Subject: Handling arm with 3D vision, 300 sets a year

We supply handling units to machine builders, who set them into their packing and assembly machines. We need a six-axis arm on a slotted base plate, with a 3D camera at the wrist, a three-finger hand and a small vision computer beside it. It picks loose parts out of trays, two shifts a day, about 3 million picks a year.

The arm must carry 2.5 kg at the tool flange. The hand takes parts up to 55 mm wide and 0.9 kg. It must pick at plate level, hand pointing down, out to 550 mm from the base axis, and swing 140° to each side at 240°/s or faster. It should return to a point within ±0.05 mm. When the emergency stop cuts the power, the arm must stay where it is and the hand must keep its part.

The base may take 650 x 250 mm of bench, which has four M8 threads at 100 x 150 mm. Our customers clamp fixtures beside the arm with DIN 562 M5 nuts in 6 mm slots at 15 mm pitch, and need 170 mm of plate on each side. The tool flange follows ISO 9409-1-31.5-4-M5. Our cabinet has six 200 V servo stages, 750 W in all, and 24 V. The computer may measure 120 x 100 x 30 mm.

The machines stand indoors and dry; IP40 is enough. No cable may run outside the arm between base and flange. Four 4 mm air lines should be ready at the elbow for other tools. Two people lift the set into place, so keep it under 26 kg. If any drive uses a belt, service staff must be able to change it without re-pinning a connector.

We know you as a machine shop. There should be no hardened production dies, and one fitter should be able to build each arm with hand tools.

## Design

**What the load asks of each joint**

The worst static case is the arm stretched out level with 2.5 kg at the flange. I estimate 3.7 kg for the upper arm, 1.8 for the elbow, 1.5 for the forearm and 0.87 for the wrist with its camera.

- J2: 9.81 x (3.7 x 0.14 + 1.8 x 0.28 + 1.5 x 0.46 + 0.87 x 0.56 + 2.5 x 0.63) = 37 N m.
- J3: 9.81 x (1.5 x 0.18 + 0.87 x 0.28 + 2.5 x 0.35) = 14 N m.
- J4 and J5: 2.5 x 9.81 x 0.07 = 1.7 N m, about 2 with the wrist itself.
- J1 carries no weight in its turning direction, but must accelerate about 2.5 kg m².

**Links long enough to pick at the plate**

The shoulder stands 80 mm forward of J1 and 290 mm above the plate. Upper arm and forearm are both about 280 mm long. With the hand pointing down and its fingertips at the plate, the wrist centre is 160 mm up, so the reach is 80 + √(559² − 130²) = 624 mm.

**Choices weighed**

| Choice | Alternative | Why it loses |
|---|---|---|
| Strain wave reducers | Planetary gears with 3 arcmin of play | 0.62 mm of play at the flange, 709 mm from J1; the target is ±0.05 mm |
| J1 at 80:1 behind a 36:48 belt | 160:1 directly on the motor | 5,300 rpm gives only 200°/s; the belt drive gives 270°/s at 4,800 rpm |
| J3 motor 177 mm down the upper arm | Motor on the J3 axis | Reducer, adapter and motor fill 92 of the elbow's 95 mm, where J4's motor and the harness must go |
| Servo hand with self-locking worm | Air cylinder | It needs hoses through J4, J5 and J6, and a spring to keep hold when the air is vented |
| Cast upper arm | Milled from solid | Its 380 x 105 x 128 mm envelope is a 14 kg block |

**Six drives from three motor sizes**

The motors are frameless kits of 200, 60 and 30 W in our own housings, each with a power-off brake and an absolute encoder: 3 x 200 + 2 x 60 + 30 = 750 W.

| Axis | Static need, N m | Rated / peak, N m | Gearing | Speed |
|---|---|---|---|---|
| J1 | – | 41 / 80 | size 25, 80:1, belt 36:48 | 270°/s |
| J2 | 37 | 49 / 110 | size 25, 160:1, direct | 200°/s |
| J3 | 14 | 34 / 55 | size 20, 100:1, belt 1:1 | 270°/s |
| J4 | 2 | 7.8 / 15 | size 14, 80:1, belt 24:32 | 324°/s |
| J5 | 2 | 5 / 11 | size 11, 100:1, belt 1:1 | 324°/s |
| J6 | load's offset | 5 / 8 | size 11, 100:1, direct | 324°/s |

The reducers set these ratings, not the motors: at J2 the motor needs 37 / (160 x 0.75) = 0.31 N m of its 0.55. J3's size 20 unit, rated 34 N m, would be too small for J2.

J2's brake holds 0.6 x 160 = 96 N m against 37, J3's 60 against 14 and J5's 14 against 2.

**Forks that let the harness through**

J2, J3 and J5 each sit in a fork. The reducer is on one side and a hollow trunnion in a ball bearing on the other, so the harness crosses the joint through the trunnion. The trunnion bores are 66, 34 and 19 mm. The trunnions are slip fits and have jacking threads, because they must come out before a link can.

J1 and J4 have hollow reducers with a tube inside, which turns with the output and keeps the harness off the fast shaft. The hand's four cores pass J6 in a 3.4 mm tube. The harness twists at J1, J3, J4 and J6, and winds round a drum at J2 and J5.

It parts at plugs on the pedestal's floor, at the elbow's door and in the forearm. The four air lines end at the elbow's door.

**A hand that keeps its grip**

One 1.6 N m servo turns an 8 mm crank, and two links close thumb and forked finger together. At this rated torque the pad force would be 1.6 / (0.008 x (67/14 + 39/11.5)) = 24 N. At a friction of 0.6 two sides would hold 29 N, over three times the weight of 0.9 kg. But a full-speed swing at 624 mm, with J1 kept to the 80 / 2.5 = 32 rad/s² that it reaches under full load, asks 0.9 x √(9.8² + 14² + 20²) = 24 N, and grippers are usually sized for twice that. So the servo is set to close with 1.6 x 48 / 29 = 2.65 N m of its 4.8 N m stall torque, which gives 40 N at the pads and 2 x 0.6 x 40 = 48 N of hold. That is above its rated torque, so its motor is switched off once the part is held, and the worm keeps the grip. The gearbox's life at this torque is to be tested before release. The pads swivel 22°, so they lie flat on parts of different widths.

**Pieces, materials and processes**

| Pieces | Material | Process | What it asks of the shape |
|---|---|---|---|
| Pedestal, turret, upper arm, elbow housing, forearm neck and fork | A356 | sand cast, milled | 1° draft, walls of about 5 to 6 mm, stock on every seat |
| Upper arm and forearm covers, J4 face plate, wrist housing, camera parts, palm, computer case and lid | 6061-T6 | milled | pocket corners a cutter can leave |
| Slotted plate | 6063-T6 | milled, anodised | straight slots, open at both ends |
| J1 deck, motor housings and shields, pulleys, J2 adapter, J1 and J4 cable tubes | 6061-T6 | turned, then milled or drilled | seats on one axis |
| Trunnions | 7075-T6 | turned | flange, pilot and journal in line |
| Crank | 7075-T6 | laser cut | a flat disc, then drilled and tapped |
| J6 tube bush | brass C360 | turned | |
| Encoder backup and camera supply boards | FR4 | etched, assembled | |
| Motor plates, pedestal floor, panel, door, turret lid | 5052-H32 | laser cut; lid bent | flat blanks |
| Motor shafts, J2 drive hub | C45 | turned | |
| Tool flange, finger axles | stainless 303 | turned | |
| Hand sides, links | stainless 304 | laser cut | |
| Thumb, forked finger | A356 | investment cast | curved bars with only bores and threads to cut |
| Wrist cap, elbow cover, harness guides | PA12 | printed | no mould at 300 a year |
| Gaskets | EPDM | cut from sheet | lands or spacers stop the squeeze at 0.8 mm |

Reducers, motor kits, brakes, encoders, bearings, belts, seals, plugs, grip servo, optics and computer board are bought.

**Building it joint by joint**

Motors, wrist, hand and camera are built on the bench. The pedestal gets its deck, J1 drive and floor, then goes onto the plate. The turret follows. The upper arm is lowered over it before J2's motor is pushed in from the bearing side. Elbow, J4 drive, forearm and wrist come next, then the hand, the camera and the covers.

Belts are tensioned by sliding the motor plate 2 mm either way. The J3 and J5 belts lie under the far covers, away from the harness. At J1 and J4 the harness runs through the belt's loop, so it is unplugged first. For J4, the forearm and reducer come off too, with their length of harness. The brakes sit on the motors, so J3 or J5 can drop once its belt is off. So the service instructions, which aren't part of the model yet, must have forearm and hand hanging straight down before either belt is loosened.

**Check against the brief**

- 2.5 kg at the flange: met, with the load's centre up to 100 mm beyond it; J2 then needs 40 of 49 N m, and J5 about 4.5 of 5.
- 0.9 kg part: met by calculation, 48 N of hold against the 24 N of a full-speed swing with the hand down; stretched out level it asks 29 N, so J1 must be slowed there to keep the twofold margin; the grip gearbox's life at 2.65 N m is to be tested. 55 mm wide: met, the hand opens to 64 mm.
- 550 mm at plate level: met, 624 mm.
- 140° each way at 240°/s: met, 160° and 270°/s.
- ±0.05 mm: to be tested.
- Power cut: holding is met, by brakes on all six axes and a self-locking worm. How far the arm runs on from full speed is to be tested, and the pull of that stop on the gripped part to be worked out.
- Base room 650 x 250 mm: met by the base alone, 560 x 220 mm over the sockets. That leaves 30 mm for the cabinet's cable plugs; angled ones must be found, or the buyer asked for room.
- M8 bench threads: met, 100 x 150 mm; the foot covers the bolts, so the plate is fixed before the arm goes on. Fixture slots: the nuts fit, the lips' strength isn't shown. ISO flange: met, four M5 on 31.5 mm. Free plate: met, 197 mm each side.
- 200 V, 750 W: met. 24 V: brakes, hand and camera draw 2.3 A, which the buyer must confirm. The computer's 12 V mains adapter isn't in the model yet.
- Computer: met, 104 x 86 x 26 mm.
- IP40: to be tested.
- No outside cable, four air lines: met.
- Under 26 kg: estimated at 23 kg, to be weighed.
- Belts without re-pinning: met, though J4's is a long job.
- No hardened dies: met. One fitter with hand tools: to be tested on the first build.
- 3 million picks a year: to be tested, the harness above all.

Weak spots that stay open:

- At J4 the harness twists 160° in about 0.27 m, roughly 600° a metre. At J6 the hand's four thin cores twist up to 360° in about 88 mm, some 4,000° a metre. These are the two places where I expect wear first, so both need a twist test before release.
- The 200 W motors give 0.55 N m continuously only up to about 3,500 rpm, so full torque at full speed is for short moves. The motors' heat over a pick cycle is to be worked out.
- J3's hard stop should hold about 3.1° past the limit, and the links can meet at 3.9°. That margin needs a crash test; if the links meet, J3's range must shrink.
- The plate's slot lips are 1.5 mm thick and suit light fixtures only. Their safe tightening torque must be worked out and put to the buyer, or the lips made thicker.
- J6 has no hard stop; only the controller keeps the hand's cores from winding up. It needs a stop that allows two turns, or proof that the limit survives a lost turn count.

design.py (build123d, millimetres) builds the pieces and their assembly, and ends with product, the parts list, where each made piece names the folder of its shop programs. Its other words: bodies: what moves as one, the first standing still; joins: how the copies of a body hold; joints: a tree, each at 0 in the pose drawn; loops: pins that close a linkage; couples: gears, screws, belts and cables; cables: drawn only; order: each copy with the way it comes from, and how far; show: about six seconds of the product at work; stands: false if it is held, hung or bolted down; mounted: what a wall, door or bench holds; beside: lies by the product; yearly: how many are made in a year; spec: the ratings, loads, sizes and flows of such a product; drives: what moves each axis; tools: tool points with their payload. Part 1 of 6:

FILE: design.py
"""Six-axis handling arm on a slotted plate, with a wrist 3D camera, a three-finger hand and its vision computer."""

import math
from dataclasses import dataclass, replace
from functools import cache
from itertools import count

from build123d import *


X, Y, Z = Vector(1, 0, 0), Vector(0, 1, 0), Vector(0, 0, 1)
CUT = Mode.SUBTRACT

# ---------------------------------------------------------------- axes and pose
SHOULDER_X, SHOULDER_Z = -80, 290      # J2, from J1 and from the foot's underside
UPPER_ARM = 280                        # J2 to J3
ELBOW_OFFSET, FOREARM = 27, 278        # J3 to the J4 line, and along it to the wrist centre
FLANGE_REACH = 70                      # wrist centre to the tool face
UPPER_LEAN, FOREARM_DROP, WRIST_DROP, HAND_ROLL = 26.5, 12, 38, 40
J1_LIMIT, J2_LIMITS, J3_LIMITS, J4_LIMIT, J5_LIMITS, J6_LIMIT, GRIP_LIMITS = 160, (-140, 58), (-60, 160), 160, (-120, 55), 360, (-12, 55)
OVERRUN, J4_OVERRUN = 1, 2             # until the pins of J3 and J5 touch a buffer; to the end centres of J4's groove

# ---------------------------------------------------------------- shop standards
PITCH = {1.6: 0.35, 2: 0.4, 2.5: 0.45, 3: 0.5, 4: 0.7, 5: 0.8, 8: 1.25, 16: 1.5, 20: 1.5, 25: 1.5}
CLEARANCE = {1.6: 1.8, 2: 2.4, 2.5: 2.9, 3: 3.4, 4: 4.5, 5: 5.5, 8: 9}
CAP_HEAD = {1.6: (3, 1.5), 2: (3.8, 1.5), 2.5: (4.5, 2), 3: (5.5, 2.5), 4: (7, 3), 5: (8.5, 4), 8: (13, 6)}   # across, key
BUTTON_HEAD = {2.5: (4.7, 1.4), 3: (5.7, 1.65), 4: (7.6, 2.2)}                                              # across, high
COUNTERBORE = {2: 4.3, 2.5: 5, 3: 6, 4: 8, 5: 9.5, 8: 14}
SUNK_HEAD = 2.24                       # ISO 10642: head over thread
LEAD = 0.4                             # lead-in chamfer of bores and spigots
FORK_LEAD = (0.6, 3)                   # the pads of each fork flare so much, over so long a way
SLIP = 0.04                            # play of pilots and bonded seats, off the shaft or onto the bore
PRESS, LIGHT_PRESS, SHIELD_PRESS = 0.04, 0.02, 0.08
EDGE_BREAK = 0.3                       # of the cut edges that a hand meets: chamfered on the large pieces, tumbled on the small ones
DOWEL, DOWEL_HOLE = (3, 8), 3.1        # clocks a link on its pilot
ZERO_MARK = (3, 2.5)                   # two such holes, one each side of a joint, line up at its zero and take the mastering gauge
GASKET, GASKET_SQUEEZED = 1, 0.8      # each screw bears on a land or spacer of the squeezed thickness
ARM_LAND, FORE_LAND, PANEL_SPACER = 8.5, 4.4, (4.3, 9)
O_RING, O_RING_GROOVE = 1.5, (2.1, 1.15)   # cord; its groove, wide and deep: squeezed by 23%, and 73% full
BOARD, BOARD_CORNER = 1.6, 2
DRAFT, STOCK, CAST_BLEND = 1, 3, 2.5   # sand castings: degrees, machining stock at the parting, and inside corners

# ---------------------------------------------------------------- slotted plate
PLATE_X, PLATE_Y, PLATE_T = 218, 560, 21
SLOTS, SLOT_PITCH, SLOT_MOUTH, SLOT_LIP, SLOT_W, SLOT_DEPTH = 37, 15, 6, 1.5, 10, 4.5   # for DIN 562 M5 square nuts, 8 x 2.7
BENCH_BOLTS, BENCH_SINK = (100, 150), 8.5                                              # holes for four ISO 4762 M8 bolts into the bench, under the foot

# ---------------------------------------------------------------- pedestal
FOOT, FOOT_T, FOOT_CORNER, FOOT_BLEND, FOOT_BOLTS = 165, 13, 6, 4, 135
PEDESTAL_R, PEDESTAL_WALL, PEDESTAL_SHOULDER = 81, 6, 156
COLLAR_R, COLLAR_FROM, PEDESTAL_TOP = 73.5, 170, 184
DECK_D, DECK_Z, DECK_T, DECK_BOLTS, LEDGE_R, LEDGE_T = 128, 163, 8.5, 116, 51, 14
HOUSING_X, HOUSING_Y, HOUSING_TOP = 90, 54, 167                                        # the connector housing
WINDOW_Y, WINDOW_FROM, WINDOW_TO = 38, 26, 142
PANEL_Y, PANEL_FROM, PANEL_TO, PANEL_T = 50, 14, 154, 4
STOP_X, STOP_BOSS, STOP_FROM = 86, 22, 155
FLOOR_D, FLOOR_T, FLOOR_SINK, FLOOR_BOLTS, FLOOR_EAR = 156, 3, 0.3, 163, 12
J1_CENTRES, J1_POST_R, J1_POST, J1_POST_ANGLES = 44.6, 45, 30, (80, 132, 228, 280)     # belt 216-3M
SOCKETS = {"Power socket": (25, -17, 48), "Signal socket": (20, 19, 48), "Camera socket": (16, 22, 77)}   # thread, y, z
SOCKET_NUT, AIR_PITCH, AIR_Z = 5, 11, 77
BASE_BOARD, BASE_BOARD_Z, BASE_BOARD_POST = (70, 48), 114, 8

# ---------------------------------------------------------------- turret
TURRET_R, TURRET_Z, TURRET_FLOOR, TURRET_WALL = 77.5, 185, 196, 5
DOME = ((TURRET_R, 205), (70.5, 220), (57, 236), (40, 248), (22, 254))
SKIRT_D, SKIRT_BORE, SKIRT_Z = 116, 92, 177.5
TURRET_Y, TURRET_SIDE, SHOULDER_R = 42.5, 41, 49.5
THROAT = ((-58, 203), (-62, 219), (-82, 241))                                          # the front of the turret's neck
BACK_X, BACK_SLOPE, RIDGE_X, RIDGE_Z = 54.5, 40, 3, 282
HATCH_Y, HATCH_FROM, HATCH_TO, LID_T, LID_Y, LID_FROM, LID_SLOPE = 29, -26, 44, 2, 40, -29, 64
LUG_X, LUG_Y, LUG_FROM, LUG_TO, DOME_BLEND = -85, 19, 187, 202, 3
J2_STOP_R, J2_STOP_ANGLE = 58.5, -57.3                                                 # the pin that the upper arm's lug meets

# ---------------------------------------------------------------- upper arm
ARM_R, ARM_HALF, ARM_BLEND, ARM_Y, ARM_WALL = 50, 40, 60, 64, 5
SHOULDER_GAP, SHOULDER_RELIEF, SHOULDER_PAD, SHOULDER_CHEEK, ELBOW_GAP, ELBOW_CHEEK = 43, 44, 84, 49, 48, 54
ROOF = ((0, 52), (32, 55), (ARM_HALF + 1, 67))                                         # of the gap over the turret
SCOOP = ((0, 148), (24, 155), (39, 175), (48, 204), (52, 234))                         # half width, height
SCOOP_FLARE, SCOOP_EDGE = 2, 4                                                         # draft over twice the arm's radius; edge radius
ARM_COVER_Y, ARM_CHAMFER, ARM_COVER_SKIN, ARM_COVER_RIM = 73, 7, 2.5, 8
ARM_SCREW_PITCH, ARM_SCREW_X, ARM_SCREW_SINK, ARM_BOSS = 92, 33, 11, 5.5
STOP_LUG = ((-30, 46, 62, 25, 73), (-55, 47, 60, 27, 55))                              # root and tip: x, y from, to, z from, to
ARM_RIB_Z, ARM_RIB_Y, ARM_RIB_T = 166, -52, 9                                          # carries the harness's clamp, J3's plug and a bond screw
J3_CENTRES, J3_PLATE, J3_PLATE_Y, J3_WALL_Y = 177, (62, 58, 4), 55, 47                 # belt 462-3M

# ---------------------------------------------------------------- elbow
ELBOW_R, ELBOW_Y, HEAD_Y, HEAD_TOP = 49, 47.5, 40, 62
ELBOW_FRONT, ELBOW_BACK, ELBOW_WALL = -48, 40, 5
HEAD = ((ELBOW_FRONT - STOCK, -7), (ELBOW_FRONT - STOCK, HEAD_TOP), (16, HEAD_TOP + 1), (ELBOW_BACK + STOCK, 43), (ELBOW_BACK + STOCK, -41), (20, -44))
FACE_PLATE_T, FACE_PLATE_Z, FACE_PLATE_EDGE = 7, 33, 1.5
J3_DRIVE_WALL, J4_DRIVE_WALL, J4_CENTRES = 25.5, -29.5, 32.8                           # belt 150-3M
DOOR_Y, DOOR_Z, DOOR_LID_Y, DOOR_LID_Z, DOOR_T = (-29, 23.5), (-34.5, 37), 38, (-41, 43), 4
DOOR_WINDOW, PLUG_COVER_Z, PLUG_COVER_DEPTH, PLUG_COVER_WALL = (-27, 21, 10, 24), (-33, 27), 18, 1.8

# ---------------------------------------------------------------- forearm, from the wrist centre
FORE_R, FORK_Y, FORK_END, FORE_COVER_Y, FORE_COVER_SKIN, FORE_RIM = 32.5, 32, 147, 40, 1.5, 2.5
WRIST_GAP, WRIST_SEAT, FORK_GAP, FORK_FLOOR, FORK_CROTCH = 21.5, 26, 26.3, 29.6, 50
FORK_ROOM, FORK_ROOM_Z, J5_WALL_Y, DRIVER_WAY = (56, 137), 26, 20, 34
NOSE_RELIEF_D, NOSE_RELIEF_ANGLE = 52, J5_LIMITS[0] - 5                                # under the crotch: room for the wrist's nose while J5's buffer gives
FORE_SCREW_X, FORE_SCREW_Z, FORE_BOSS = (10, 72, 128), 29, 3.4
J5_CENTRES, J5_PLATE, J5_PLATE_Y = 90, (50, 48, 3), 25.5                               # belt 252-3M
NECK_FLANGE_T, NECK_Y, NECK_RIB, NECK_WALL, NECK_BOLTS, NECK_PILOT = 8, 38, 20, 5, 55, 44
BELL_R, BELL_FROM, BELL_END = 35.5, 203, 222

# ---------------------------------------------------------------- wrist
WRIST_R, WRIST_Y, WRIST_BLOCK, NOSE_D, NOSE_FROM, WRIST_BACK = 29, 21, 25, 50, -34, 26
J6_STATOR_X, J6_BRAKE_X, WRIST_POCKET_D, WRIST_POCKET_Y = -22.5, 10.5, 31, 7.5
CAP_Y, CAP_Z, CAP_DEPTH, CAP_WALL, LEAD_ROOM = 19, 20, 13, 1.5, 3
BLANK_X, BLANK_Y, BLANK_FLAT = (-2.5, -12.5), (7.5, 14), 28                            # two pairs of threads for accessories, closed by screws
TOOL_D, TOOL_T, TOOL_RECESS, TOOL_RECESS_DEPTH, TOOL_CIRCLE, TOOL_PIN = 40, 8, 20, 6, 31.5, 5   # ISO 9409-1-31.5-4-M5

# ---------------------------------------------------------------- hand: z along the fingers, x toward the thumb
PALM_X, PALM_Y, PALM_T, PALM_SPIGOT, SIDE_T = 22, 23, 9, 4, 2
PALM_BLANK_Y = 6                                                                       # a pair of threads for accessories behind the thumb, closed by screws
SERVO, SERVO_AT, SERVO_HOLES, HORN_D, HORN_CIRCLE = (46.5, 34, 28.5), (-4, 24.25), (40, 22), 20.5, 16
CRANK_AT, CRANK_R, CRANK_T = (8, SERVO_AT[1]), 8, 4
THUMB_AT, THUMB_PIN, FORK_AT, FORK_LEVER = (25, 17), (27, 31), (-16, 44.5), 11.5
THUMB_LINE, THUMB_W, THUMB_T, THUMB_RIDGE = ((26.5, 17), (28, 38), (25, 61), (18.5, 84)), 7, 7, (4.5, 1, 0.72, 0.86)   # ridge: wide, high, from, to
PRONG_Y, PRONG_D, PRONG_LENGTH, TIP_D, FORK_DROOP, KNUCKLE = 11, 8, 39, 12, 6, 19
PAD_D, PAD_HEIGHT, PAD_BALL, PAD_CENTRE, PAD_SWIVEL = 10, 7.5, 6, 3.5, 22
THUMB_SEAT, FINGER_SEAT = (5.5, 11), (4.5, 14)                                         # from the tip's middle, and the lean that halves the pad's swing
HUB_D, AXLE_D, LINK_T, LINK_W, LINK_PIN = 9, 5, 2, 6.5, 4
LEVER_Y, LINK_PLAY, PIVOT_PLAY, LINK_STUD, CRANK_STUD = 17.6, 0.15, 0.05, 5, 3.2

# ---------------------------------------------------------------- camera
CAMERA, CAMERA_X, CAMERA_Z, CAMERA_WALL, CAMERA_CORNER, CHASSIS_T = (54, 140, 33), -27, 67, 2.5, 4, 3
HOOD_EDGE, HOOD_RIM, HOOD_ROOF, PANE_D, APERTURE, BASELINE = 1.5, 1.5, 2, 24, 19, 84
OPTIC, OPTIC_RIB = (15, 22), (-8.5, -5.5)
CAMERA_BOARD, CAMERA_BOARD_AT, STEREO_BOARD, STEREO_BOARD_AT, BOARD_POST = (24, 44), (11, -38), (22, 44), (12, 36), 4
BRACKET_X, BRACKET_Y, BRACKET_FOOT, BRACKET_T, CAMERA_LEAD_Y = (-31, -24.5), 14, (-34, -15, 20), 5, -10.7

# ---------------------------------------------------------------- vision computer, ports toward -y
COMPUTER, COMPUTER_CORNER, COMPUTER_WALL, COMPUTER_LID, COMPUTER_AT = (104, 86, 26), 6, 2.5, 1.5, (250, -160)
PORT_TOP, PORT_LIP, GLASS = 18, 85, (86, 17, 1)
PORTS = {"USB 1": (-38, 7, 14.5), "USB 2": (-30, 7, 14.5), "HDMI": (-16, 15, 6.5), "Power jack": (-2, 8, 6),
         "USB 3": (8, 7, 14.5), "Network": (22.5, 16, 14), "Power key": (37, 10.5, 10.5)}   # middle, wide, high


# ================================================================ features
def polar(r, angle):
    return r * math.cos(math.radians(angle)), r * math.sin(math.radians(angle))


def ring(circle, count, z=0, start=0):
    """Points evenly spaced on a circle about z."""
    return [Vector(*polar(circle / 2, start + 360 * k / count), z) for k in range(count)]


def corners(a, b):
    return [(i * a, j * b) for i in (-1, 1) for j in (-1, 1)]


def point(frame, *p):
    return (frame * Pos(*p)).position


def way(frame, direction):
    return point(frame, direction) - frame.position


def facing(at, direction, x=None):
    return Plane(at, x_dir=x, z_dir=direction).location


def turn(outline, at=Location(), mode=Mode.ADD, lead=0.0, blend=0.0):
    """Revolves corners (diameter, z) about z; lead chamfers the square outside corners, blend rounds all."""
    line = [Vector(d / 2, z) for d, z in outline]
    sense = sum(a.cross(b).Z for a, b in zip(line, line[1:] + line[:1]))
    points = []
    for a, p, b in zip(line[-1:] + line, line, line[1:] + line[:1]):
        u, v = a - p, b - p
        square = lead and p.X > 0 and abs(u.dot(v)) < 1e-9 and v.cross(u).Z * sense > 0 and min(u.length, v.length) > 2.6 * lead
        points += [p + u.normalized() * lead, p + v.normalized() * lead] if square else [p]
    with BuildSketch(Plane.XZ) as half:
        Polygon(*points, align=None)
        if blend:
            fillet([v for v in half.vertices() if v.X > 0], blend)
    revolve(at * half.sketch, Axis(at.position, way(at, Z)), mode=mode)


def tube(d, bore, z0, z1, at=Location(), mode=Mode.ADD, lead=0.0):
    turn([(bore, z0), (d, z0), (d, z1), (bore, z1)], at, mode, lead)


def upright(sketch, z0, z1, mode=Mode.ADD):
    """Extrudes an (x, y) sketch."""
    extrude(Pos(0, 0, z0) * sketch, abs(z1 - z0), dir=Z * (z1 - z0), mode=mode)


def across(sketch, y0, y1, mode=Mode.ADD):
    """Extrudes an (x, z) sketch."""
    extrude(Pos(0, y0, 0) * (Plane.XZ * sketch), abs(y1 - y0), dir=Y * (y1 - y0), mode=mode)


def along(sketch, x0, x1, mode=Mode.ADD):
    """Extrudes a (y, z) sketch."""
    extrude(Pos(x0, 0, 0) * (Plane.YZ * sketch), abs(x1 - x0), dir=X * (x1 - x0), mode=mode)


def drafted(sketch, parting, half, mode=Mode.ADD, opening=False):
    """Extrudes to both sides of a casting's parting plane; an opening widens away from it."""
    extrude(parting * sketch, half, both=True, taper=-DRAFT if opening else DRAFT, mode=mode)


def oblong(a0, a1, b0, b1, r=0):
    with BuildSketch() as s:
        with Locations(((a0 + a1) / 2, (b0 + b1) / 2)):
            RectangleRounded(abs(a1 - a0), abs(b1 - b0), r) if r else Rectangle(abs(a1 - a0), abs(b1 - b0))
    return s.sketch


def discs(d, *spots):
    with BuildSketch() as s:
        with Locations(*spots or [(0, 0)]):
            Circle(d / 2)
    return s.sketch


def outline(points, r=0):
    with BuildSketch() as s:
        Polygon(*points, align=None)
        if r:
            fillet(s.vertices(), r)
    return s.sketch


def bossed(edge, inset, spots, boss, blend):
    """The pocket inside a rim, with a blended boss round each screw."""
    with BuildSketch() as s:
        add(edge)
        offset(amount=-inset)
        with Locations(*spots):
            Circle(boss, mode=CUT)
        at_boss = [v for v in s.vertices() if any(abs(math.dist((v.X, v.Y), p) - boss) < 1e-4 for p in spots)]
        fillet([v for v in at_boss if abs(edge.wire().distance_to(v) - inset) < 1e-4], blend)
    return s.sketch


@dataclass(frozen=True)
class Holes:
    """Like holes: their mouths, and the way out of them. kind: drill, spot (flat floor), tap, ream, seat (bored H7) or mill."""
    d: float
    depth: float
    at: list
    out: Vector
    kind: str = "drill"
    through: bool = True
    head: tuple = ()       # counterbore: diameter, depth
    sink: float = 0        # countersink, or lead-in: diameter

    def placed(self, frame):
        return replace(self, at=[point(frame, p) for p in self.at], out=way(frame, self.out))

    @property
    def core(self):
        return round(self.d - PITCH[self.d], 1) if self.kind == "tap" else self.d

    @property
    def drilled(self):
        return self.depth + (2 * PITCH[self.d] if self.kind == "tap" and not self.through else 0)

    def threads(self):
        return [{"male": False, "d": self.d, "pitch": PITCH[self.d], "from": list(p), "to": list(p - self.out * self.depth)} for p in self.at]


def seat(d, depth, at, out, through=False, kind="seat"):
    """A bore with its lead-in."""
    return Holes(d, depth, [Vector(at)], out, kind, through, sink=d + 2 * LEAD)


def recess(d, depth, at, out, through=False):
    return Holes(d, depth, [Vector(at)], out, "mill", through)


def drill(*groups):
    cutters = []
    for h in groups:
        top = -h.head[1] if h.head else 0
        mouth = [(h.head[0], 0), (h.head[0], top)] if h.head else []
        mouth += [(h.sink, top), (h.d, top - (h.sink - h.d) / 2)] if h.sink else [(h.d, top)]
        floor = [(h.d, -h.depth)] + ([(h.core, -h.depth), (h.core, -h.drilled)] if h.drilled > h.depth else [])
        section = Face(Wire.make_polygon([(d / 2, 0, z) for d, z in [(0, 0), *mouth, *floor, (0, -h.drilled)]]))
        cutters += [facing(p, h.out) * Solid.revolve(section, 360, Axis.Z) for p in h.at]
    add(cutters, mode=CUT)


@dataclass(frozen=True)
class Screws:
    """Like screws: where their heads bear, and the thickness that they clamp."""
    m: float
    length: float
    grip: float
    at: list
    out: Vector
    norm: str = "ISO4762"

    def placed(self, frame):
        return replace(self, at=[point(frame, p) for p in self.at], out=way(frame, self.out))

    def clear(self, sunk=0, wide=0, skip=0):
        """The holes in what is clamped: counterbored by sunk, or starting skip under the head."""
        head = (wide or COUNTERBORE[self.m], sunk) if sunk else ()
        sink = SUNK_HEAD * self.m if self.norm == "ISO10642" else 0
        return Holes(CLEARANCE[self.m], self.grip + sunk - skip, [p + self.out * (sunk - skip) for p in self.at], self.out, head=head, sink=sink)

    def tapped(self, through=0):
        depth = through or round(self.length - self.grip + 1.5 * PITCH[self.m] + 0.15, 1)
        return Holes(self.m, depth, [p - self.out * self.grip for p in self.at], self.out, "tap", bool(through))

    def fitted(self, *frames):
        return [frame * facing(p, self.out) * make_screw(self.norm, self.m, self.length) for frame in frames for p in self.at]

    @property
    def bought(self):
        return f"{self.norm} M{self.m}x{self.length}"


@cache
def make_screw(norm, m, length):
    shank = [(0, -length), (0.78 * m, -length), (m, 0.11 * m - length)]
    head, key = CAP_HEAD[m]
    with BuildPart() as p:
        if norm == "ISO4762":
            top = m
            turn([*shank, (m, 0), (head, 0), (head, 0.9 * m), (0.91 * head, m), (0, m)])
        elif norm == "ISO7380":
            (head, top), key = BUTTON_HEAD[m], 0.62 * m
            turn([*shank, (m, 0), (head, 0), (head, 0.15 * top), (0.8 * head, 0.68 * top), (0.45 * head, top), (0, top)])
        elif norm == "ISO10642":
            top, key = 0, 0.62 * m
            turn([*shank, (m, (1 - SUNK_HEAD) * m / 2), (SUNK_HEAD * m, 0), (0, 0)])
        else:
            top, key = 0, 0.5 * m
            turn([*shank, (m, 0), (0, 0)])
        with BuildSketch(Plane.XY.offset(top)):
            RegularPolygon(key / 2, 6, major_radius=False)
        extrude(amount=-0.45 * m, mode=CUT)
    return p.part


@cache
def make_ring(bore, d, width):
    """A seal, a washer or a pane."""
    with BuildPart() as p:
        tube(d, bore, 0, width)
    return p.part


@cache
def make_inner_ring(bore, d, width, groove=0):
    """The balls' groove is drawn where only they hold the ring in place."""
    land = bore + 0.32 * (d - bore)
    with BuildPart() as p:
        tube(land, bore, 0, width)
        if groove:
            tube(land, land - 2 * groove, 0.3 * width, 0.7 * width, mode=CUT)
    return p.part


@cache
def make_outer_ring(bore, d, width, groove=0):
    """With its balls and seals."""
    race, lip = bore + 0.32 * (d - bore) + 0.1, d - 0.32 * (d - bore)
    with BuildPart() as p:
        turn([(lip, 0), (d, 0), (d, width), (lip, width), (lip, width - 0.3), (race, width - 0.3), (race, 0.3), (lip, 0.3)])
        if groove:
            tube(lip, race - 2 * groove, 0.3 * width + 0.05, 0.7 * width - 0.05)
    return p.part


@cache
def make_lip_seal(bore, d, width):
    with BuildPart() as p:
        turn([(d, 0), (d, width), (bore + 2, width), (bore - 0.3, 0.3 * width), (bore + 1.5, 0.2 * width), (bore + 3, width - 1.2), (d - 2, width - 1.2), (d - 2, 0)])
    return p.part


@cache
def make_o_ring(bore):
    with BuildPart() as p:
        Torus((bore + O_RING) / 2, O_RING / 2)
    return p.part


def make_sealing_cap(d, width):
    """A steel cup in a rubber skin."""
    with BuildPart() as p:
        turn([(0, 0), (d + 0.2, 0), (d + 0.2, width), (d - 3, width), (d - 3, 1.5), (0, 1.5)])
    return p.part


@cache
def make_dowel(d, length):
    with BuildPart() as p:
        tube(d, 0, 0, length, lead=0.1 * d)
    return p.part


@cache
def make_buffer(d, high, m, stud):
    with BuildPart() as p:
        turn([(0, -stud), (m, -stud), (m, 0), (d, 0), (d, high - 1), (d - 2, high), (0, high)])
    return p.part


def dowel_slot(d, at, centre=Vector()):
    """Clocks a piece on its dowel: it lies along the line from the pilot or the other dowel."""
    with BuildSketch() as s:
        with Locations((at.X, at.Y)):
            SlotCenterToCenter(1, d + 0.02, rotation=math.degrees(math.atan2(at.Y - centre.Y, at.X - centre.X)))
    return s.sketch


def dowel_seats(d, depth, at, out, through=False):
    return Holes(d - LIGHT_PRESS, depth, [Vector(p) for p in at], out, "ream", through)


def zero_mark(frame, r, angle, z):
    """In a rim about the frame's z."""
    return Holes(*ZERO_MARK, [Vector(*polar(r, angle), z)], Vector(*polar(1, angle)), through=False).placed(frame)


def flare(gap, tip, way_in):
    """The lead-in at the tip of a fork's pads: across the gap, and along the way in."""
    wide, long = FORK_LEAD
    half = [(gap, tip + way_in * long), (gap + wide, tip), (gap + wide, tip - way_in)]
    return half + [(-a, b) for a, b in half[::-1]]


def arc_slot(r, start, end, width):
    with BuildSketch() as s:
        with BuildLine() as middle:
            CenterArc((0, 0), r, start, end - start)
        SlotArc(middle.wire(), width)
    return s.sketch


def sector(r0, r1, start, end):
    with BuildSketch() as s:
        with BuildLine():
            inner, outer = CenterArc((0, 0), r0, start, end - start), CenterArc((0, 0), r1, start, end - start)
            Line(inner @ 0, outer @ 0)
            Line(inner @ 1, outer @ 1)
        make_face()
    return s.sketch


def flatted(d, flat):
    """A round with a flat toward +x."""
    with BuildSketch() as s:
        Circle(d / 2)
        with Locations((d - flat, 0)):
            Rectangle(d, d, mode=CUT)
    return s.sketch


# ================================================================ strain wave reducers, bought
@dataclass(frozen=True)
class Reducer:
    """A flat housed unit with its crossed roller bearing and seals. z = 0 is the output face; the body lies below."""
    size: int
    ratio: int
    length: float
    body: float
    flange: tuple          # diameter, from the output face, thickness
    bolts: tuple           # circle, count, thread, length
    output: tuple          # diameter, how far it stands out, pilot bore
    drive: tuple           # circle, angles, thread
    hub: tuple             # diameter, bore, how far it stands out, spigot
    hub_bolts: tuple       # circle, count, thread
    grams: int
    dowel_angle: float = 0
    bearings: tuple = ()   # of a belt-driven unit's input shaft: the front one, the rear one
    front_at: float = 0    # the front one's face
    tail: float = 0        # how far the housing runs on behind the gear
    seam: float = 0        # of the seal's cover, where the unit is in sight

    def flange_screws(self, from_back=False, sunk=0):
        (circle, count, m, length), (_, at, t) = self.bolts, self.flange
        return Screws(m, length, t - sunk, ring(circle, count, -at - t if from_back else -at - sunk), -Z if from_back else Z)

    def output_screws(self, length, grip):
        circle, angles, m = self.drive
        return Screws(m, length, grip, [Vector(*polar(circle / 2, a), grip) for a in angles], Z)

    def hub_screws(self, length, grip):
        circle, count, m = self.hub_bolts
        return Screws(m, length, grip, ring(circle, count, -self.hub_face - grip, 45), -Z)

    @property
    def hub_face(self):
        return self.length + self.hub[2]

    @property
    def gear(self):
        return self.length - self.tail

    @property
    def race(self):
        return max(0.36 * self.gear, 6.5)

    @property
    def dowel(self):
        return Vector(*polar(self.drive[0] / 2, self.dowel_angle))

    def dowel_seat(self, frame, through=0):
        """In the link that the output carries. The dowel is pressed into the bare link and slips into the output, so no press force passes through the unit's bearings."""
        return dowel_seats(DOWEL[0], through or DOWEL[1] / 2, [self.dowel], -Z, bool(through)).placed(frame)

    @property
    def bought(self):
        return f"strain wave reducer size {self.size}, {self.ratio}:1, flat unit with crossed roller bearing" + " and input shaft in two ball bearings" * bool(self.bearings)


EIGHT = tuple(22.5 + 45 * k for k in range(8))
J2_REDUCER = Reducer(25, 160, 37, 72, (85, 8, 8), (79, 18, 3, 16), (56, 3, 26), (42, EIGHT, 5), (24, 10, -1.7, 0), (), 940)
J1_REDUCER = replace(J2_REDUCER, ratio=80, length=42, hub=(40, 24, 1, 26), hub_bolts=(34, 4, 3), grams=1020, bearings=((30, 37, 4), (40, 50, 6)), front_at=-14.5, tail=5)
J3_REDUCER = Reducer(20, 100, 30, 58, (70, 24.5, 5.5), (64, 8, 3, 10), (44, 2, 14), (30, EIGHT, 4), (25, 0, 1, 10), (18, 4, 3), 520,
                     bearings=((12, 21, 5), (25, 32, 4)), front_at=-6.5)
J4_REDUCER = Reducer(14, 80, 29, 44, (58, 5, 9), (50, 6, 3, 12), (34, 2, 14), (25, (30, 90, 150, 210, 270, 330), 3), (25, 13, 1, 15), (21, 4, 2), 330,
                     bearings=((17, 23, 4), (25, 32, 4)), front_at=-9, tail=4)
J5_REDUCER = Reducer(11, 100, 16, 40, (50, 13.5, 2.5), (45, 6, 2.5, 6), (30, 1.5, 8), (24, (70, 110, 250, 290), 3), (17, 0, 1.5, 6), (11.5, 3, 2), 150,
                     dowel_angle=180, bearings=((8, 16, 4), (17, 23, 4)), front_at=-3.5)
J6_REDUCER = Reducer(11, 100, 18, 36, (50, 1, 15), (44, 6, 2.5, 16), (36, 1, 12), (29, (90, 180, 270), 3), (13, 6, 1, 0), (), 150, seam=3.5)
J2_CENTRING = 48           # the J2 unit's bore for the motor adapter
J4_SUNK, J6_SUNK = 3.2, 3.5   # these units' flange screws lie in counterbores


def cup_d(r):
    return min(r.output[0] + 3, r.body - 5)


def make_circular_spline(r, screws, *holes):
    """The unit's housing: rigid ring, and outer ring of the output bearing."""
    (d, at, t), (out, proud, _) = r.flange, r.output
    with BuildPart() as p:
        tube(r.body, J2_CENTRING if r is J2_REDUCER else r.hub[0] + 0.6, -r.length, -proud, lead=0.3)
        tube(d, r.body - 1, -at - t, -at, lead=LEAD)
        tube(cup_d(r) + 0.1, 0, 1.5 - r.gear, -r.race, mode=CUT)
        tube(out + 0.1, 0, -r.race, 0, mode=CUT)
        if r.bearings:
            _, outside, width = r.bearings[1]
            tube(outside + 3, 0, -r.length, width - r.length)
            tube(outside, 0, -r.length, width - r.length, mode=CUT)
            tube(outside - 3, 0, -r.length, 1.5 - r.gear, mode=CUT)
        if r.seam:
            turn([(d + 1, 0.8 - r.seam), (d - 0.6, -r.seam), (d + 1, -0.8 - r.seam)], mode=CUT)
        drill(screws.clear(t - screws.grip, CAP_HEAD[screws.m][0] + 0.3), *holes)
    return p.part


def make_flexspline(r, screws, dowel=DOWEL_HOLE):
    """The output: inner ring of the bearing, and the thin toothed cup."""
    (out, _, pilot), cup = r.output, cup_d(r)
    with BuildPart() as p:
        turn([(pilot, 0), (out - 2 * LEAD, 0), (out, -LEAD), (out, -r.race - 0.1), (cup, -r.race - 0.1), (cup, 2 - r.gear), (cup - 1.2, 2 - r.gear),
              (cup - 1.2, -r.race - 1), (pilot, -r.race - 1)])
        if r.bearings:
            _, outside, width = r.bearings[0]
            tube(outside + 3, pilot, r.front_at - width, -r.race - 0.5)
            tube(outside, 0, r.front_at - width - 1, r.front_at, mode=CUT)
            tube(outside - 2, 0, r.front_at, r.front_at + 0.3, mode=CUT)
        drill(screws.tapped(), *([Holes(dowel, DOWEL[1] / 2 + 0.5, [r.dowel], Z)] if dowel else []))
    return p.part


def make_input_shaft(r, screws):
    """The wave generator of a belt-driven unit: the cam with its flexible bearing, on a shaft that runs in a bearing each side of it."""
    (d, bore, _, spigot), (journal, _, front), (_, outside, rear) = r.hub, *r.bearings
    with BuildPart() as p:
        tube(cup_d(r) - 1.3, 0, 2.2 - r.gear, 2.2 - 0.75 * r.gear)
        tube(outside + 4, 0, -r.length, rear + 0.5 - r.length, mode=CUT)
        tube(d, 0, -r.hub_face, r.front_at - front - 0.5)
        tube(journal, 0, -r.hub_face, r.front_at)
        tube(spigot - SLIP, 0, -r.hub_face - 3, -r.hub_face, lead=0.3)
        if bore:
            tube(bore, 0, -r.hub_face - 3, 0, mode=CUT)
        drill(screws.tapped())
    return p.part


def make_wave_generator(r, flat, end_screw=None):
    """The cam with its flexible bearing, on the motor's shaft: an end screw draws its web onto the shaft's tip, or it is bonded on against a collar."""
    d, bore, proud, _ = r.hub
    with BuildPart() as p:
        tube(d, 0, -r.hub_face, -r.race - 1.2)
        tube(cup_d(r) - 1.3, 0, 2.2 - r.gear, 2.2 - 0.75 * r.gear)
        if end_screw:
            upright(flatted(bore, flat), -r.hub_face, end_screw.at[0].Z - end_screw.grip, CUT)
            drill(end_screw.clear(-r.race - 1.2 - end_screw.at[0].Z))
        else:
            upright(flatted(bore, flat), -r.hub_face, 0, CUT)
            tube(bore, 0, -r.hub_face, proud - r.hub_face, mode=CUT)
    return p.part


# ================================================================ servo motors, built round frameless kits
@dataclass(frozen=True)
class Motor:
    """z = 0 is the mounting face; the shaft points to -z, and stator, brake and encoder follow toward +z."""
    stator: tuple          # diameter, bore, stack, overhang of the winding
    wall: float            # the front wall
    pilot: tuple           # diameter, length
    bolts: tuple           # circle, thread
    bearing: tuple         # bore, outside, width
    shaft: tuple           # diameter under the rotor, length outside, depth of the flats
    brake: tuple           # diameter, length, bolt circle, thread, screw length, N m
    encoder: tuple         # diameter, length
    watts: int

    d = property(lambda m: m.stator[0] + 4)
    stack_from = property(lambda m: m.wall + 1 + m.stator[3])
    stack_to = property(lambda m: m.stack_from + m.stator[2])
    shield_from = property(lambda m: m.stack_to + m.stator[3] + 1.5)
    rim = property(lambda m: m.shield_from + 5)
    back = property(lambda m: m.rim + 2)
    tail = property(lambda m: m.back + m.brake[1] + m.encoder[1])
    front_bearing = property(lambda m: m.wall - m.bearing[2])
    lead_at = property(lambda m: (m.stack_to + m.shield_from) / 2)
    earth_at = property(lambda m: max(m.wall / 2, EARTH_RING[1] / 2 + 0.3))

    def earth_screw(self):
        return Screws(2.5, 5, EARTH_RING[2], [Vector(self.d / 2 - EARTH_FLAT + EARTH_RING[2], 0, self.earth_at)], X)

    def earth_flat(self):
        """How far back it runs."""
        return self.earth_at + EARTH_RING[1] / 2 + 0.5

    def mount_screws(self, length, plate):
        return Screws(self.bolts[1], length, plate, ring(self.bolts[0], 4, -plate, 45), -Z, "ISO10642")

    def brake_screws(self, z=None):
        _, long, circle, m, length, _ = self.brake
        return Screws(m, length, long + ENCODER_FOOT, ring(circle, 3, (self.back if z is None else z) + long + ENCODER_FOOT, 180), Z)


ENCODER_FOOT, WAVE_GAP, BRAKE_PILOT, AIR_GAP, WINDING_CAP = 1.5, 0.5, 1.5, 0.3, 0.5
LEAD_GROMMET, EARTH_RING, EARTH_FLAT = (2.5, 3.5, 6), (2.7, 5, 0.8), 0.5   # bore, seat, collar; bore, across, thick; depth
LARGE = Motor((50, 33, 16, 3), 7, (24, 2), (38, 3), (10, 19, 5), (13, 14.5, 0.8), (48, 14, 42, 3, 20, 0.6), (32, 6), 200)
SMALL = Motor((38, 23, 10, 2.5), 5, (20, 1.5), (30, 2.5), (6, 13, 5), (8, 12.5, 0.5), (32, 14, 27, 2, 20, 0.14), (22, 6), 60)
MINI = Motor((25, 15, 12, 2.5), 0, (), (), (6, 13, 5), (8, 0, 0.4), (21, 11, 17.5, 2, 16, 0.1), (13.5, 5), 30)   # J6, in the wrist housing
LARGE_MOUNT, SMALL_MOUNT = LARGE.mount_screws(10, J3_PLATE[2]), SMALL.mount_screws(8, J5_PLATE[2])
SHAFT_END_SCREW = Screws(4, 12, 4, [Vector(0, 0, -LARGE.shaft[1] - 4)], -Z)   # holds J2's wave generator
SHAFT_SEAL = (LARGE.bearing[0], 17, 3)                                        # in J2's adapter, on the round between pilot and flat
J2_MOUNT = LARGE.mount_screws(LARGE_MOUNT.length, LARGE.pilot[1] + 0.2 + SHAFT_SEAL[2])


def motor_housing_holes(m, mount):
    return {"Mounting threads": mount.tapped(m.wall), "Earth thread": m.earth_screw().tapped(),
            "Lead way": Holes(LEAD_GROMMET[1], 2.5, [Vector(m.d / 2, 0, m.lead_at)], X)}


def motor_housing(m, mount):
    (d, *_), (pilot, long), (bore, outside, _) = m.stator, m.pilot, m.bearing
    lip = (bore + outside) / 2 + 1
    with BuildPart() as p:
        turn([(lip, -long), (pilot - SLIP, -long), (pilot - SLIP, 0), (m.d, 0), (m.d, m.rim), (d + SLIP, m.rim), (d + SLIP, m.stack_from),
              (d - 1.6, m.stack_from), (d - 1.6, m.wall), (outside + SLIP, m.wall), (outside + SLIP, m.front_bearing), (lip, m.front_bearing)], lead=LEAD)
        along(oblong(-m.d, m.d, 0, m.earth_flat()), m.d / 2 - EARTH_FLAT, m.d, CUT)
        drill(*motor_housing_holes(m, mount).values())
    return p.part


def end_shield_holes(m):
    return {"Brake threads": m.brake_screws().tapped(m.back - m.shield_from)}


def end_shield(m):
    """Its bearing is bonded in under the wave washer's preload; the rim on its back centres the brake."""
    (bore, outside, width), spigot = m.bearing, m.stator[0] + SLIP + SHIELD_PRESS
    lip, floor = (bore + outside) / 2 + 1, m.shield_from + width + WAVE_GAP
    with BuildPart() as p:
        turn([(outside + SLIP, m.shield_from), (spigot, m.shield_from), (spigot, m.rim), (m.d, m.rim), (m.d, m.back + BRAKE_PILOT),
              (m.brake[0] + SLIP, m.back + BRAKE_PILOT), (m.brake[0] + SLIP, m.back), (lip, m.back), (lip, floor), (outside + SLIP, floor)], lead=LEAD)
        drill(*end_shield_holes(m).values())
    return p.part


def shaft_flats(m):
    """For the pulley or wave generator, and for the brake hub."""
    return [(-m.shaft[1], -J2_MOUNT.grip - 0.2 if m is LARGE else -m.pilot[1] - 0.5), (m.back + 1, m.tail - 1.5)]


def motor_shaft(m, *holes):
    journal, (middle, nose, flat) = m.bearing[0], m.shaft
    free, end = journal - SLIP, m.tail - 1.5
    with BuildPart() as p:
        turn([(0, -nose), (free, -nose), (free, m.front_bearing - 0.5), (journal, m.front_bearing), (journal, m.wall), (middle - SLIP, m.wall),
              (middle - SLIP, m.shield_from), (journal, m.shield_from), (journal, m.rim), (free, m.rim + 0.5), (free, end), (0, end)], lead=0.3)
        for z0, z1 in shaft_flats(m):
            upright(oblong(journal / 2 - flat - SLIP / 2, journal, -journal, journal), z0, z1, CUT)
        if holes:
            drill(*holes)
    return p.part


def make_large_motor_housing():
    return motor_housing(LARGE, LARGE_MOUNT)


def make_small_motor_housing():
    return motor_housing(SMALL, SMALL_MOUNT)


def make_large_end_shield():
    return end_shield(LARGE)


def make_small_end_shield():
    return end_shield(SMALL)


def make_large_motor_shaft():
    return motor_shaft(LARGE, SHAFT_END_SCREW.tapped())


def make_small_motor_shaft():
    return motor_shaft(SMALL)


@cache
def make_stator(m):
    """Stands on its stack's lower face."""
    d, bore, stack, over = m.stator
    with BuildPart() as p:
        tube(d, bore, 0, stack)
        tube(d - 3, bore + 1, -over, stack + over, lead=0.8)
    return p.part


@cache
def make_winding_cap(m, lead_out=None):
    """Insulates an end winding from the housing; it stands on the stack. The leads leave one of the two, toward x or z."""
    d, bore, _, over = m.stator
    outside, high = d - 3 + 2 * WINDING_CAP, over + WINDING_CAP
    with BuildPart() as p:
        tube(outside, bore + 1 - 2 * WINDING_CAP, 0, high)
        tube(d - 3, bore + 1, 0, over, mode=CUT)
        if lead_out is not None:
            r = outside / 2 - 1.5 if lead_out == "x" else -STATOR_LEAD_Y
            upright(oblong(r - 1.3, r + 1.3 if lead_out == "z" else outside, -1.3, 1.3), 0.7 if lead_out == "x" else over, high, CUT)
    return p.part


@cache
def make_rotor(m):
    with BuildPart() as p:
        tube(m.stator[1] - 1, m.shaft[0], -0.5, m.stator[2] + 0.5)
    return p.part


@cache
def make_brake_body(m):
    d, long, circle, thread, *_ = m.brake
    with BuildPart() as p:
        tube(d, m.bearing[0] + 3 + 2 * AIR_GAP, 0, long)
        tube(m.bearing[0] + 7, 0, long - 0.8, long, mode=CUT)
        tube(circle - 2 * thread, 0, long - 4, long - 2, mode=CUT)
        drill(m.brake_screws(0).clear(skip=ENCODER_FOOT))
    return p.part


@cache
def make_brake_disc(m):
    _, long, circle, thread, *_ = m.brake
    with BuildPart() as p:
        tube(m.bearing[0] + 3, 0, long - 7, long - 1)
        tube(circle - 2 * thread - 0.6, 0, long - 3.9, long - 2.1)
        upright(flatted(m.bearing[0], m.shaft[2]), 0, long, CUT)
    return p.part


@cache
def make_encoder_head(m):
    """Its metal base stands on the brake, centred by a spigot; its keyed socket looks toward +x."""
    d, long = m.encoder
    with BuildPart() as p:
        tube(m.brake[0], 0, 0, ENCODER_FOOT)
        tube(d, 0, 0, long)
        upright(oblong(0, d / 2 + 2.5, -2.5, 2.5), 0, long)
        tube(m.bearing[0] + 7 - SLIP, 0, -0.7, 0)
        tube(m.bearing[0] + 4 + 2 * AIR_GAP, 0, -1, long - 1, mode=CUT)
        tube(J6_BUSH[1], 0, 0, long, mode=CUT)
        drill(replace(m.brake_screws(-m.brake[1]), grip=ENCODER_FOOT).clear())
    return p.part


@cache
def make_encoder_ring(m):
    with BuildPart() as p:
        tube(m.bearing[0] + 4, 0, 0.3, m.encoder[1] - 1.5)
        upright(flatted(m.bearing[0], m.shaft[2]), 0, m.encoder[1], CUT)
    return p.part


def make_lead_grommet():
    """Takes the winding's leads out through the housing's wall, and ends in that wall."""
    bore, seat_d, collar = LEAD_GROMMET
    with BuildPart() as p:
        turn([(bore, -1.8), (seat_d + PRESS, -1.8), (seat_d + PRESS, 0), (collar, 0), (collar, 1), (bore, 1)])
    return p.part


# ================================================================ plugs, clamps and earthing, bought
MOTOR_PLUG, SIGNAL_PLUG = (25, 10, 8), (20, 18, 6)
CRADLE_LENGTH, CRADLE_FLOOR, CRADLE_WALL, PLUG_WAIST, BARB = 10, 3, 1.2, 0.6, 0.4
CRADLE_SCREW = Screws(3, 6, CRADLE_FLOOR, [Z * CRADLE_FLOOR], Z, "ISO10642")
BOND_RING = (3.2, 7, 0.8)              # bore, across, thick
BOND_SCREW, BOND_FACE = Screws(3, 8, 2 * BOND_RING[2], [Z * 2 * BOND_RING[2]], Z), 8   # on two terminals, and a spot face so wide
EARTH_BAR, EARTH_WAYS = (68, 6, 9), [6 * (k - 4) for k in range(9)]
EARTH_BAR_SCREWS = Screws(3, 12, EARTH_BAR[2], [Vector(side * (EARTH_BAR[0] / 2 - 3.5), 0, EARTH_BAR[2]) for side in (-1, 1)], Z)


@cache
def make_plug(long, wide, high):
    """A keyed in-line plug, latched into its socket; the leads run along x, and its waist lies in a cradle."""
    with BuildPart() as p:
        upright(oblong(-long / 2, long / 2, -wide / 2, wide / 2, 0.5), 0, high)
        upright(oblong(-4, 4, -1.5, 1.5), high, high + 1.5)
        for side in (-1, 1):
            upright(oblong(-CRADLE_LENGTH / 2 - 0.1, CRADLE_LENGTH / 2 + 0.1, side * (wide / 2 - PLUG_WAIST), side * wide), 0, high, CUT)
    return p.part


@cache
def make_cradle(_, wide, high):
    """It is screwed down, and the plug snaps in under its two barbs."""
    inside, top = wide / 2 - PLUG_WAIST, CRADLE_FLOOR + high
    half = [(inside, CRADLE_FLOOR), (inside, top), (inside - BARB, top), (inside + BARB, top + 1.5), (inside + CRADLE_WALL, top + 1.5), (inside + CRADLE_WALL, 0)]
    with BuildPart() as p:
        along(outline(half + [(-y, z) for y, z in half[::-1]]), -CRADLE_LENGTH / 2, CRADLE_LENGTH / 2)
        drill(CRADLE_SCREW.clear())
    return p.part


def threads_under(seats, thick):
    """For the screws of cradles or terminals: right through the wall."""
    return Holes(3, thick, [seat.position for seat in seats], way(seats[0], Z), "tap")


def from_behind(holes):
    return replace(holes, at=[p - holes.out * holes.depth for p in holes.at], out=-holes.out)


def spot_faces(d, seats, deep=1.5):
    return Holes(d, deep, [point(seat, 0, 0, deep) for seat in seats], way(seats[0], Z), "spot", False)


@dataclass(frozen=True)
class Clip:
    """A saddle clamp with a rubber liner, on two screws; the harness runs along x. It is drawn open to the loose bundle's outline"""
    long: float
    wide: float
    high: float
    m: float

    ear = property(lambda c: c.wide / 2 + CLIP_WALL + c.m + 0.2)
    screws = property(lambda c: Screws(c.m, 8, CLIP_EAR, [Vector(0, side * c.ear, CLIP_EAR) for side in (-1, 1)], Z))


CLIP_WALL, CLIP_EAR = 1.5, 2.5
ARM_CLIP, FORE_CLIP = Clip(9, 17.5, 10.5, 3), Clip(6, 9, 5, 2.5)


def make_clip(c):
    with BuildPart() as p:
        upright(oblong(-c.long / 2, c.long / 2, -c.ear - c.m - 0.3, c.ear + c.m + 0.3, 1.5), 0, CLIP_EAR)
        along(oblong(-c.wide / 2 - CLIP_WALL, c.wide / 2 + CLIP_WALL, 0, c.high + CLIP_WALL, 1.5), -c.long / 2, c.long / 2)
        along(oblong(-c.wide / 2, c.wide / 2, -2, c.high, 1), -c.long / 2, c.long / 2, CUT)
        drill(c.screws.clear())
    return p.part


def make_earth_bar():
    """A screw clamps the wire in each way; these screws are drawn as part of it"""
    long, wide, high = EARTH_BAR
    with BuildPart() as p:
        upright(oblong(-long / 2, long / 2, -wide / 2, wide / 2), 0, high)
        upright(discs(5, *[(x, 0) for x in EARTH_WAYS]), high, high + 2.5)
        for side in (-1, 1):
            across(discs(3, *[(x, high / 2) for x in EARTH_WAYS]), side * 0.5, side * wide, CUT)
        drill(EARTH_BAR_SCREWS.clear())
    return p.part


# ================================================================ belt drives, 3M pitch, 6 wide
BELT_PITCH, BELT_W, BELT_T, GROOVE_D, GROOVE_DEPTH = 3, 6, 1.2, 2, 1.2


@dataclass(frozen=True)
class Pulley:
    """Stands on its flange. The two pulleys of a belt have their flanges on opposite sides of it."""
    teeth: int
    bore: float
    width: float
    flange: float
    screws: Screws
    flat: float = 0        # of a motor pulley's bore

    d = property(lambda w: round(w.teeth * BELT_PITCH / math.pi - 0.76, 2))
    belt_from = property(lambda w: (w.width - BELT_W) / 2)

    def holes(self):
        s = self.screws
        if s.norm == "ISO4026":
            return {"Set screw": Holes(s.m, (self.d - self.bore) / 2 + self.flat, [Vector(self.d / 2, 0, s.at[0].Z)], X, "tap")}
        return {"Hub screws": s.clear(self.width - s.grip)}


def on_hub(r):
    """The place of the pulley on a reducer's input."""
    return Pos(0, 0, -r.hub_face) * Rot(180, 0, 0)


def hub_pulley(teeth, r, width, flange, screws):
    return Pulley(teeth, r.hub[3], width, flange, screws.placed(on_hub(r).inverse()))


def motor_pulley(teeth, m, width, flange, length):
    """The flat in its bore drives it; it is bonded on, and a set screw holds it to that flat."""
    set_screw = Screws(3, length, 0, [Vector(m.bearing[0] / 2 - m.shaft[2] - SLIP / 2 + length, 0, width / 2)], X, "ISO4026")
    return Pulley(teeth, m.bearing[0], width, flange, set_screw, m.shaft[2])


LARGE_PULLEY, SMALL_PULLEY = motor_pulley(36, LARGE, 9, 1.2, 8), motor_pulley(24, SMALL, 8, 0.7, 5)
J1_HUB_SCREWS, J3_HUB_SCREWS = J1_REDUCER.hub_screws(10, 5.5), J3_REDUCER.hub_screws(10, 5.5)
J4_HUB_SCREWS, J5_HUB_SCREWS = J4_REDUCER.hub_screws(8, 5), J5_REDUCER.hub_screws(8, 5)
J1_PULLEY, J3_PULLEY = hub_pulley(48, J1_REDUCER, 10, 1.2, J1_HUB_SCREWS), hub_pulley(36, J3_REDUCER, 9, 1.2, J3_HUB_SCREWS)
J4_PULLEY, J5_PULLEY = hub_pulley(32, J4_REDUCER, 8, 0.7, J4_HUB_SCREWS), hub_pulley(24, J5_REDUCER, 8, 0.7, J5_HUB_SCREWS)


def pulley(w):
    with BuildPart() as p:
        bore = 0 if w.flat else w.bore
        turn([(bore, 0), (w.d + 3, 0), (w.d + 3, w.flange), (w.d, w.flange), (w.d, w.width), (bore, w.width)], lead=0.3)
        if w.flat:
            upright(flatted(w.bore, w.flat), 0, w.width, CUT)
        with BuildSketch(Plane.XY.offset(w.flange)):
            with PolarLocations(w.d / 2 - GROOVE_DEPTH + 2, w.teeth):
                SlotOverall(4, GROOVE_D)
        extrude(amount=w.width, mode=CUT)
        drill(*w.holes().values())
    return p.part


def make_large_motor_pulley():
    return pulley(LARGE_PULLEY)


def make_small_motor_pulley():
    return pulley(SMALL_PULLEY)


def make_j1_pulley():
    return pulley(J1_PULLEY)


def make_j3_pulley():
    return pulley(J3_PULLEY)


def make_j4_pulley():
    return pulley(J4_PULLEY)


def make_j5_pulley():
    return pulley(J5_PULLEY)

def make_belt(wheel, driver, centres):
    """From the wheel at the origin to the driver on +x; its teeth are left out"""
    lean = math.degrees(math.acos((wheel.d - driver.d) / 2 / centres))
    with BuildPart() as p:
        for grow, mode in ((BELT_T, Mode.ADD), (0, CUT)):
            (ax, ay), (bx, by) = polar(wheel.d / 2 + grow, lean), polar(driver.d / 2 + grow, lean)
            with BuildSketch():
                with BuildLine():
                    ThreePointArc((ax, ay), (-wheel.d / 2 - grow, 0), (ax, -ay))
                    Line((ax, -ay), (centres + bx, -by))
                    ThreePointArc((centres + bx, -by), (centres + driver.d / 2 + grow, 0), (centres + bx, by))
                    Line((centres + bx, by), (ax, ay))
                make_face()
            extrude(amount=BELT_W, dir=Z, mode=mode)
    return p.part


# ================================================================ trunnions, opposite each fork's reducer
@dataclass(frozen=True)
class Trunnion:
    """z = 0 is the flange's seat in the cheek; the journal points to -z. It is a slip fit in its bearing, greased against fretting, and comes out again by its jacking threads."""
    bearing: tuple
    flange: tuple          # diameter, thickness
    pilot: tuple           # diameter, length
    bore: float
    screws: Screws
    jacks: float = 0       # the angle of two threads that draw it out

    def holes(self):
        s, thick = self.screws, self.flange[1]
        return {"Flange screws": s.clear(), "Jacking threads": Holes(s.m, thick, ring(2 * math.hypot(s.at[0].X, s.at[0].Y), 2, thick, self.jacks), Z, "tap")}


J2_TRUNNION = Trunnion((70, 90, 10), (87, 3), (71, 6), 66, Screws(3, 8, 3, [Vector(*polar(39.5, a), 3) for a in (30, 90, 150, 220, 320)], Z))
J3_TRUNNION = Trunnion((40, 52, 7), (62, 3), (43, 6), 34, Screws(3, 8, 3, ring(54, 4, 3, 45), Z, "ISO7380"))
J5_TRUNNION = Trunnion((25, 37, 7), (49.5, 2), (38, 4.5), 19, Screws(2.5, 6, 2, ring(44, 4, 2, 45), Z, "ISO7380"), 90)
J2_TRUNNION_FLAT = 37.5    # clears the lowest cover boss
BALL_GROOVE = 0.7          # these bearings float: the reducer opposite sets the link's place along the axis
RUNNING_GAP = 0.5          # between a cheek and the link that turns in it


def trunnion(t, flat=0):
    (journal, _, width), (d, thick), (pilot, long) = t.bearing, t.flange, t.pilot
    end = -long - RUNNING_GAP - width
    with BuildPart() as p:
        turn([(t.bore, thick), (d, thick), (d, 0), (pilot - SLIP, 0), (pilot - SLIP, -long), (journal - SLIP, -long), (journal - SLIP, end), (t.bore, end)], lead=0.5)
        if flat:
            upright(oblong(-d, d, -flat, -d), 0, thick, CUT)
        drill(*t.holes().values())
    return p.part


def make_j2_trunnion():
    return trunnion(J2_TRUNNION, J2_TRUNNION_FLAT)


def make_j3_trunnion():
    return trunnion(J3_TRUNNION)


def make_j5_trunnion():
    return trunnion(J5_TRUNNION)


def cable_tube(d, bore, length, collar, grommet):
    """Keeps the harness off the fast hollow input shaft; its collar holds a grommet"""
    _, cup, deep = grommet
    with BuildPart() as p:
        turn([(bore, CUP_FLOOR), (cup, CUP_FLOOR), (cup, CUP_FLOOR + deep), (collar, CUP_FLOOR + deep), (collar, 0), (d - SLIP, 0), (d - SLIP, -length), (bore, -length)], lead=0.3)
    return p.part


J1_TUBE, J4_TUBE, J6_TUBE, CUP_FLOOR = (23, 21, 65, 28), (12, 10, 48, 16), (3.4, 0.3, 87.5), 2
J6_BUSH = (3.5, 5, 7, 1, 2)            # bore, seat, collar, and the lengths of seat and collar
J5_GUIDE = (18, 16, 6.5, 22.5, 30.3)   # across, bore; from the floor of the wrist's pocket to the tube, to its end and to the drum's end
# Where the harness enters a link: bore, seat, length. At J1, J3 and J4 it slides in a smooth slit bush, so that it twists over its whole free length.
# At J5 a split rubber grommet grips it, which is drawn open to the loose bundle's outline
GROMMETS = {"J1": (J1_TUBE[1], 25, 6), "J3": (30, J3_TRUNNION.bore, 16.5), "J4": (J4_TUBE[1], 13, 5), "J5": (9, J5_GUIDE[1], 4)}


def make_grommet(axis):
    bore, seat_d, length = GROMMETS[axis]
    with BuildPart() as p:
        tube(seat_d + (0.4 if axis == "J5" else SHIELD_PRESS), bore, 0, length, lead=LEAD)
    return p.part


def make_j1_cable_tube():
    return cable_tube(*J1_TUBE, GROMMETS["J1"])


def make_j4_cable_tube():
    return cable_tube(*J4_TUBE, GROMMETS["J4"])


def make_j6_cable_tube():
    """Bonded into the flange; its tail runs in a bush on the encoder's head"""
    d, wall, length = J6_TUBE
    with BuildPart() as p:
        tube(d, d - 2 * wall, -length, 0)
    return p.part


def make_j6_tube_bush():
    """Centres the tube's tail in the motor's shaft"""
    bore, seat_d, collar, long, high = J6_BUSH
    with BuildPart() as p:
        turn([(bore, -long), (seat_d - SLIP, -long), (seat_d - SLIP, 0), (collar, 0), (collar, high), (bore + 2 * LEAD, high), (bore, high - LEAD)])
    return p.part


# The harness passes J2 between the motor and a guide that stands still with it. Behind the motor it is tied, and winds onto the guide's drum;
# a full turn of slack in the upper arm gives and takes up to 100 mm. Sizes along the motor's axis; angles about it
J2_GUIDE_D, J2_GUIDE_WALL, J2_GUIDE_FROM, J2_GUIDE_CAP, J2_GUIDE_TO, J2_DRUM = 65, 1, 33, 59.8, 71.7, 25
J2_LANES, J2_HOOD, J2_RIBS, J2_TIE_ANGLE, TIE = (205, 299), (212, 330), (190, 312), 340, (3.6, 0.8)
J2_GUIDE_SCREW = Screws(2.5, 6, 2.5, [Vector(0, 29.8, 2.5)], Z)


def make_j2_harness_guide():
    outer, inner, motor = J2_GUIDE_D / 2, J2_GUIDE_D / 2 - J2_GUIDE_WALL, LARGE.d / 2 + 0.3
    with BuildPart() as p:
        tube(J2_GUIDE_D, 2 * inner, J2_GUIDE_FROM, J2_GUIDE_CAP)
        tube(J2_GUIDE_D, J2_DRUM - 3, J2_GUIDE_CAP - J2_GUIDE_WALL, J2_GUIDE_CAP)
        upright(sector(J2_DRUM / 2 + 4, inner, J2_LANES[0] - 8, J2_HOOD[1] - 5), J2_GUIDE_FROM, J2_GUIDE_CAP, CUT)
        tube(J2_DRUM, J2_DRUM - 3, J2_GUIDE_CAP, J2_GUIDE_TO)
        upright(sector(inner, outer, *J2_HOOD), J2_GUIDE_CAP, J2_GUIDE_TO)
        upright(sector(J2_DRUM / 2 - 1, outer, *J2_HOOD), J2_GUIDE_TO - J2_GUIDE_WALL, J2_GUIDE_TO)
        for angle in J2_RIBS:
            upright(sector(motor, outer, angle - 2, angle + 2), J2_GUIDE_FROM, LARGE.back)
        upright(sector(motor, outer, 76, 104), 0, J2_GUIDE_CAP)
        upright(oblong(-2.7, 2.7, motor - 1, outer + 1), J2_GUIDE_SCREW.grip, J2_GUIDE_CAP, CUT)
        for z in (J2_GUIDE_CAP, J2_GUIDE_TO - TIE[1]):
            upright(Rot(0, 0, J2_TIE_ANGLE) * oblong(0, J2_DRUM, -TIE[0] / 2 - 0.3, TIE[0] / 2 + 0.3), z, z + TIE[1] + 0.2 * (z == J2_GUIDE_CAP), CUT)
        upright(Pos(J2_GUIDE_SCREW.at[0].X, J2_GUIDE_SCREW.at[0].Y) * discs(CLEARANCE[J2_GUIDE_SCREW.m]), 0, J2_GUIDE_SCREW.grip, CUT)
    return p.part


def make_harness_tie():
    """Round the harness and through the drum's wall; it is drawn open to the loose bundle's outline"""
    wide, thick = TIE
    r0, r1 = J2_DRUM / 2 - 1.7 - thick, J2_GUIDE_D / 2
    with BuildPart() as p:
        across(oblong(r0, r1, J2_GUIDE_CAP, J2_GUIDE_TO, 1.1), -wide / 2, wide / 2)
        across(oblong(r0 + thick, r1 - thick, J2_GUIDE_CAP + thick, J2_GUIDE_TO - thick, 0.3), -wide / 2, wide / 2, CUT)
    return p.part


J5_GUIDE_FOOT, J5_GUIDE_WINDOW, J5_GRIP_AT = (5, 2), 55, 12
J5_GUIDE_SCREWS = Screws(2, 5, J5_GUIDE_FOOT[1], [Vector(0, y, J5_GUIDE_FOOT[1]) for y in (-5.8, 5.8)], Z)
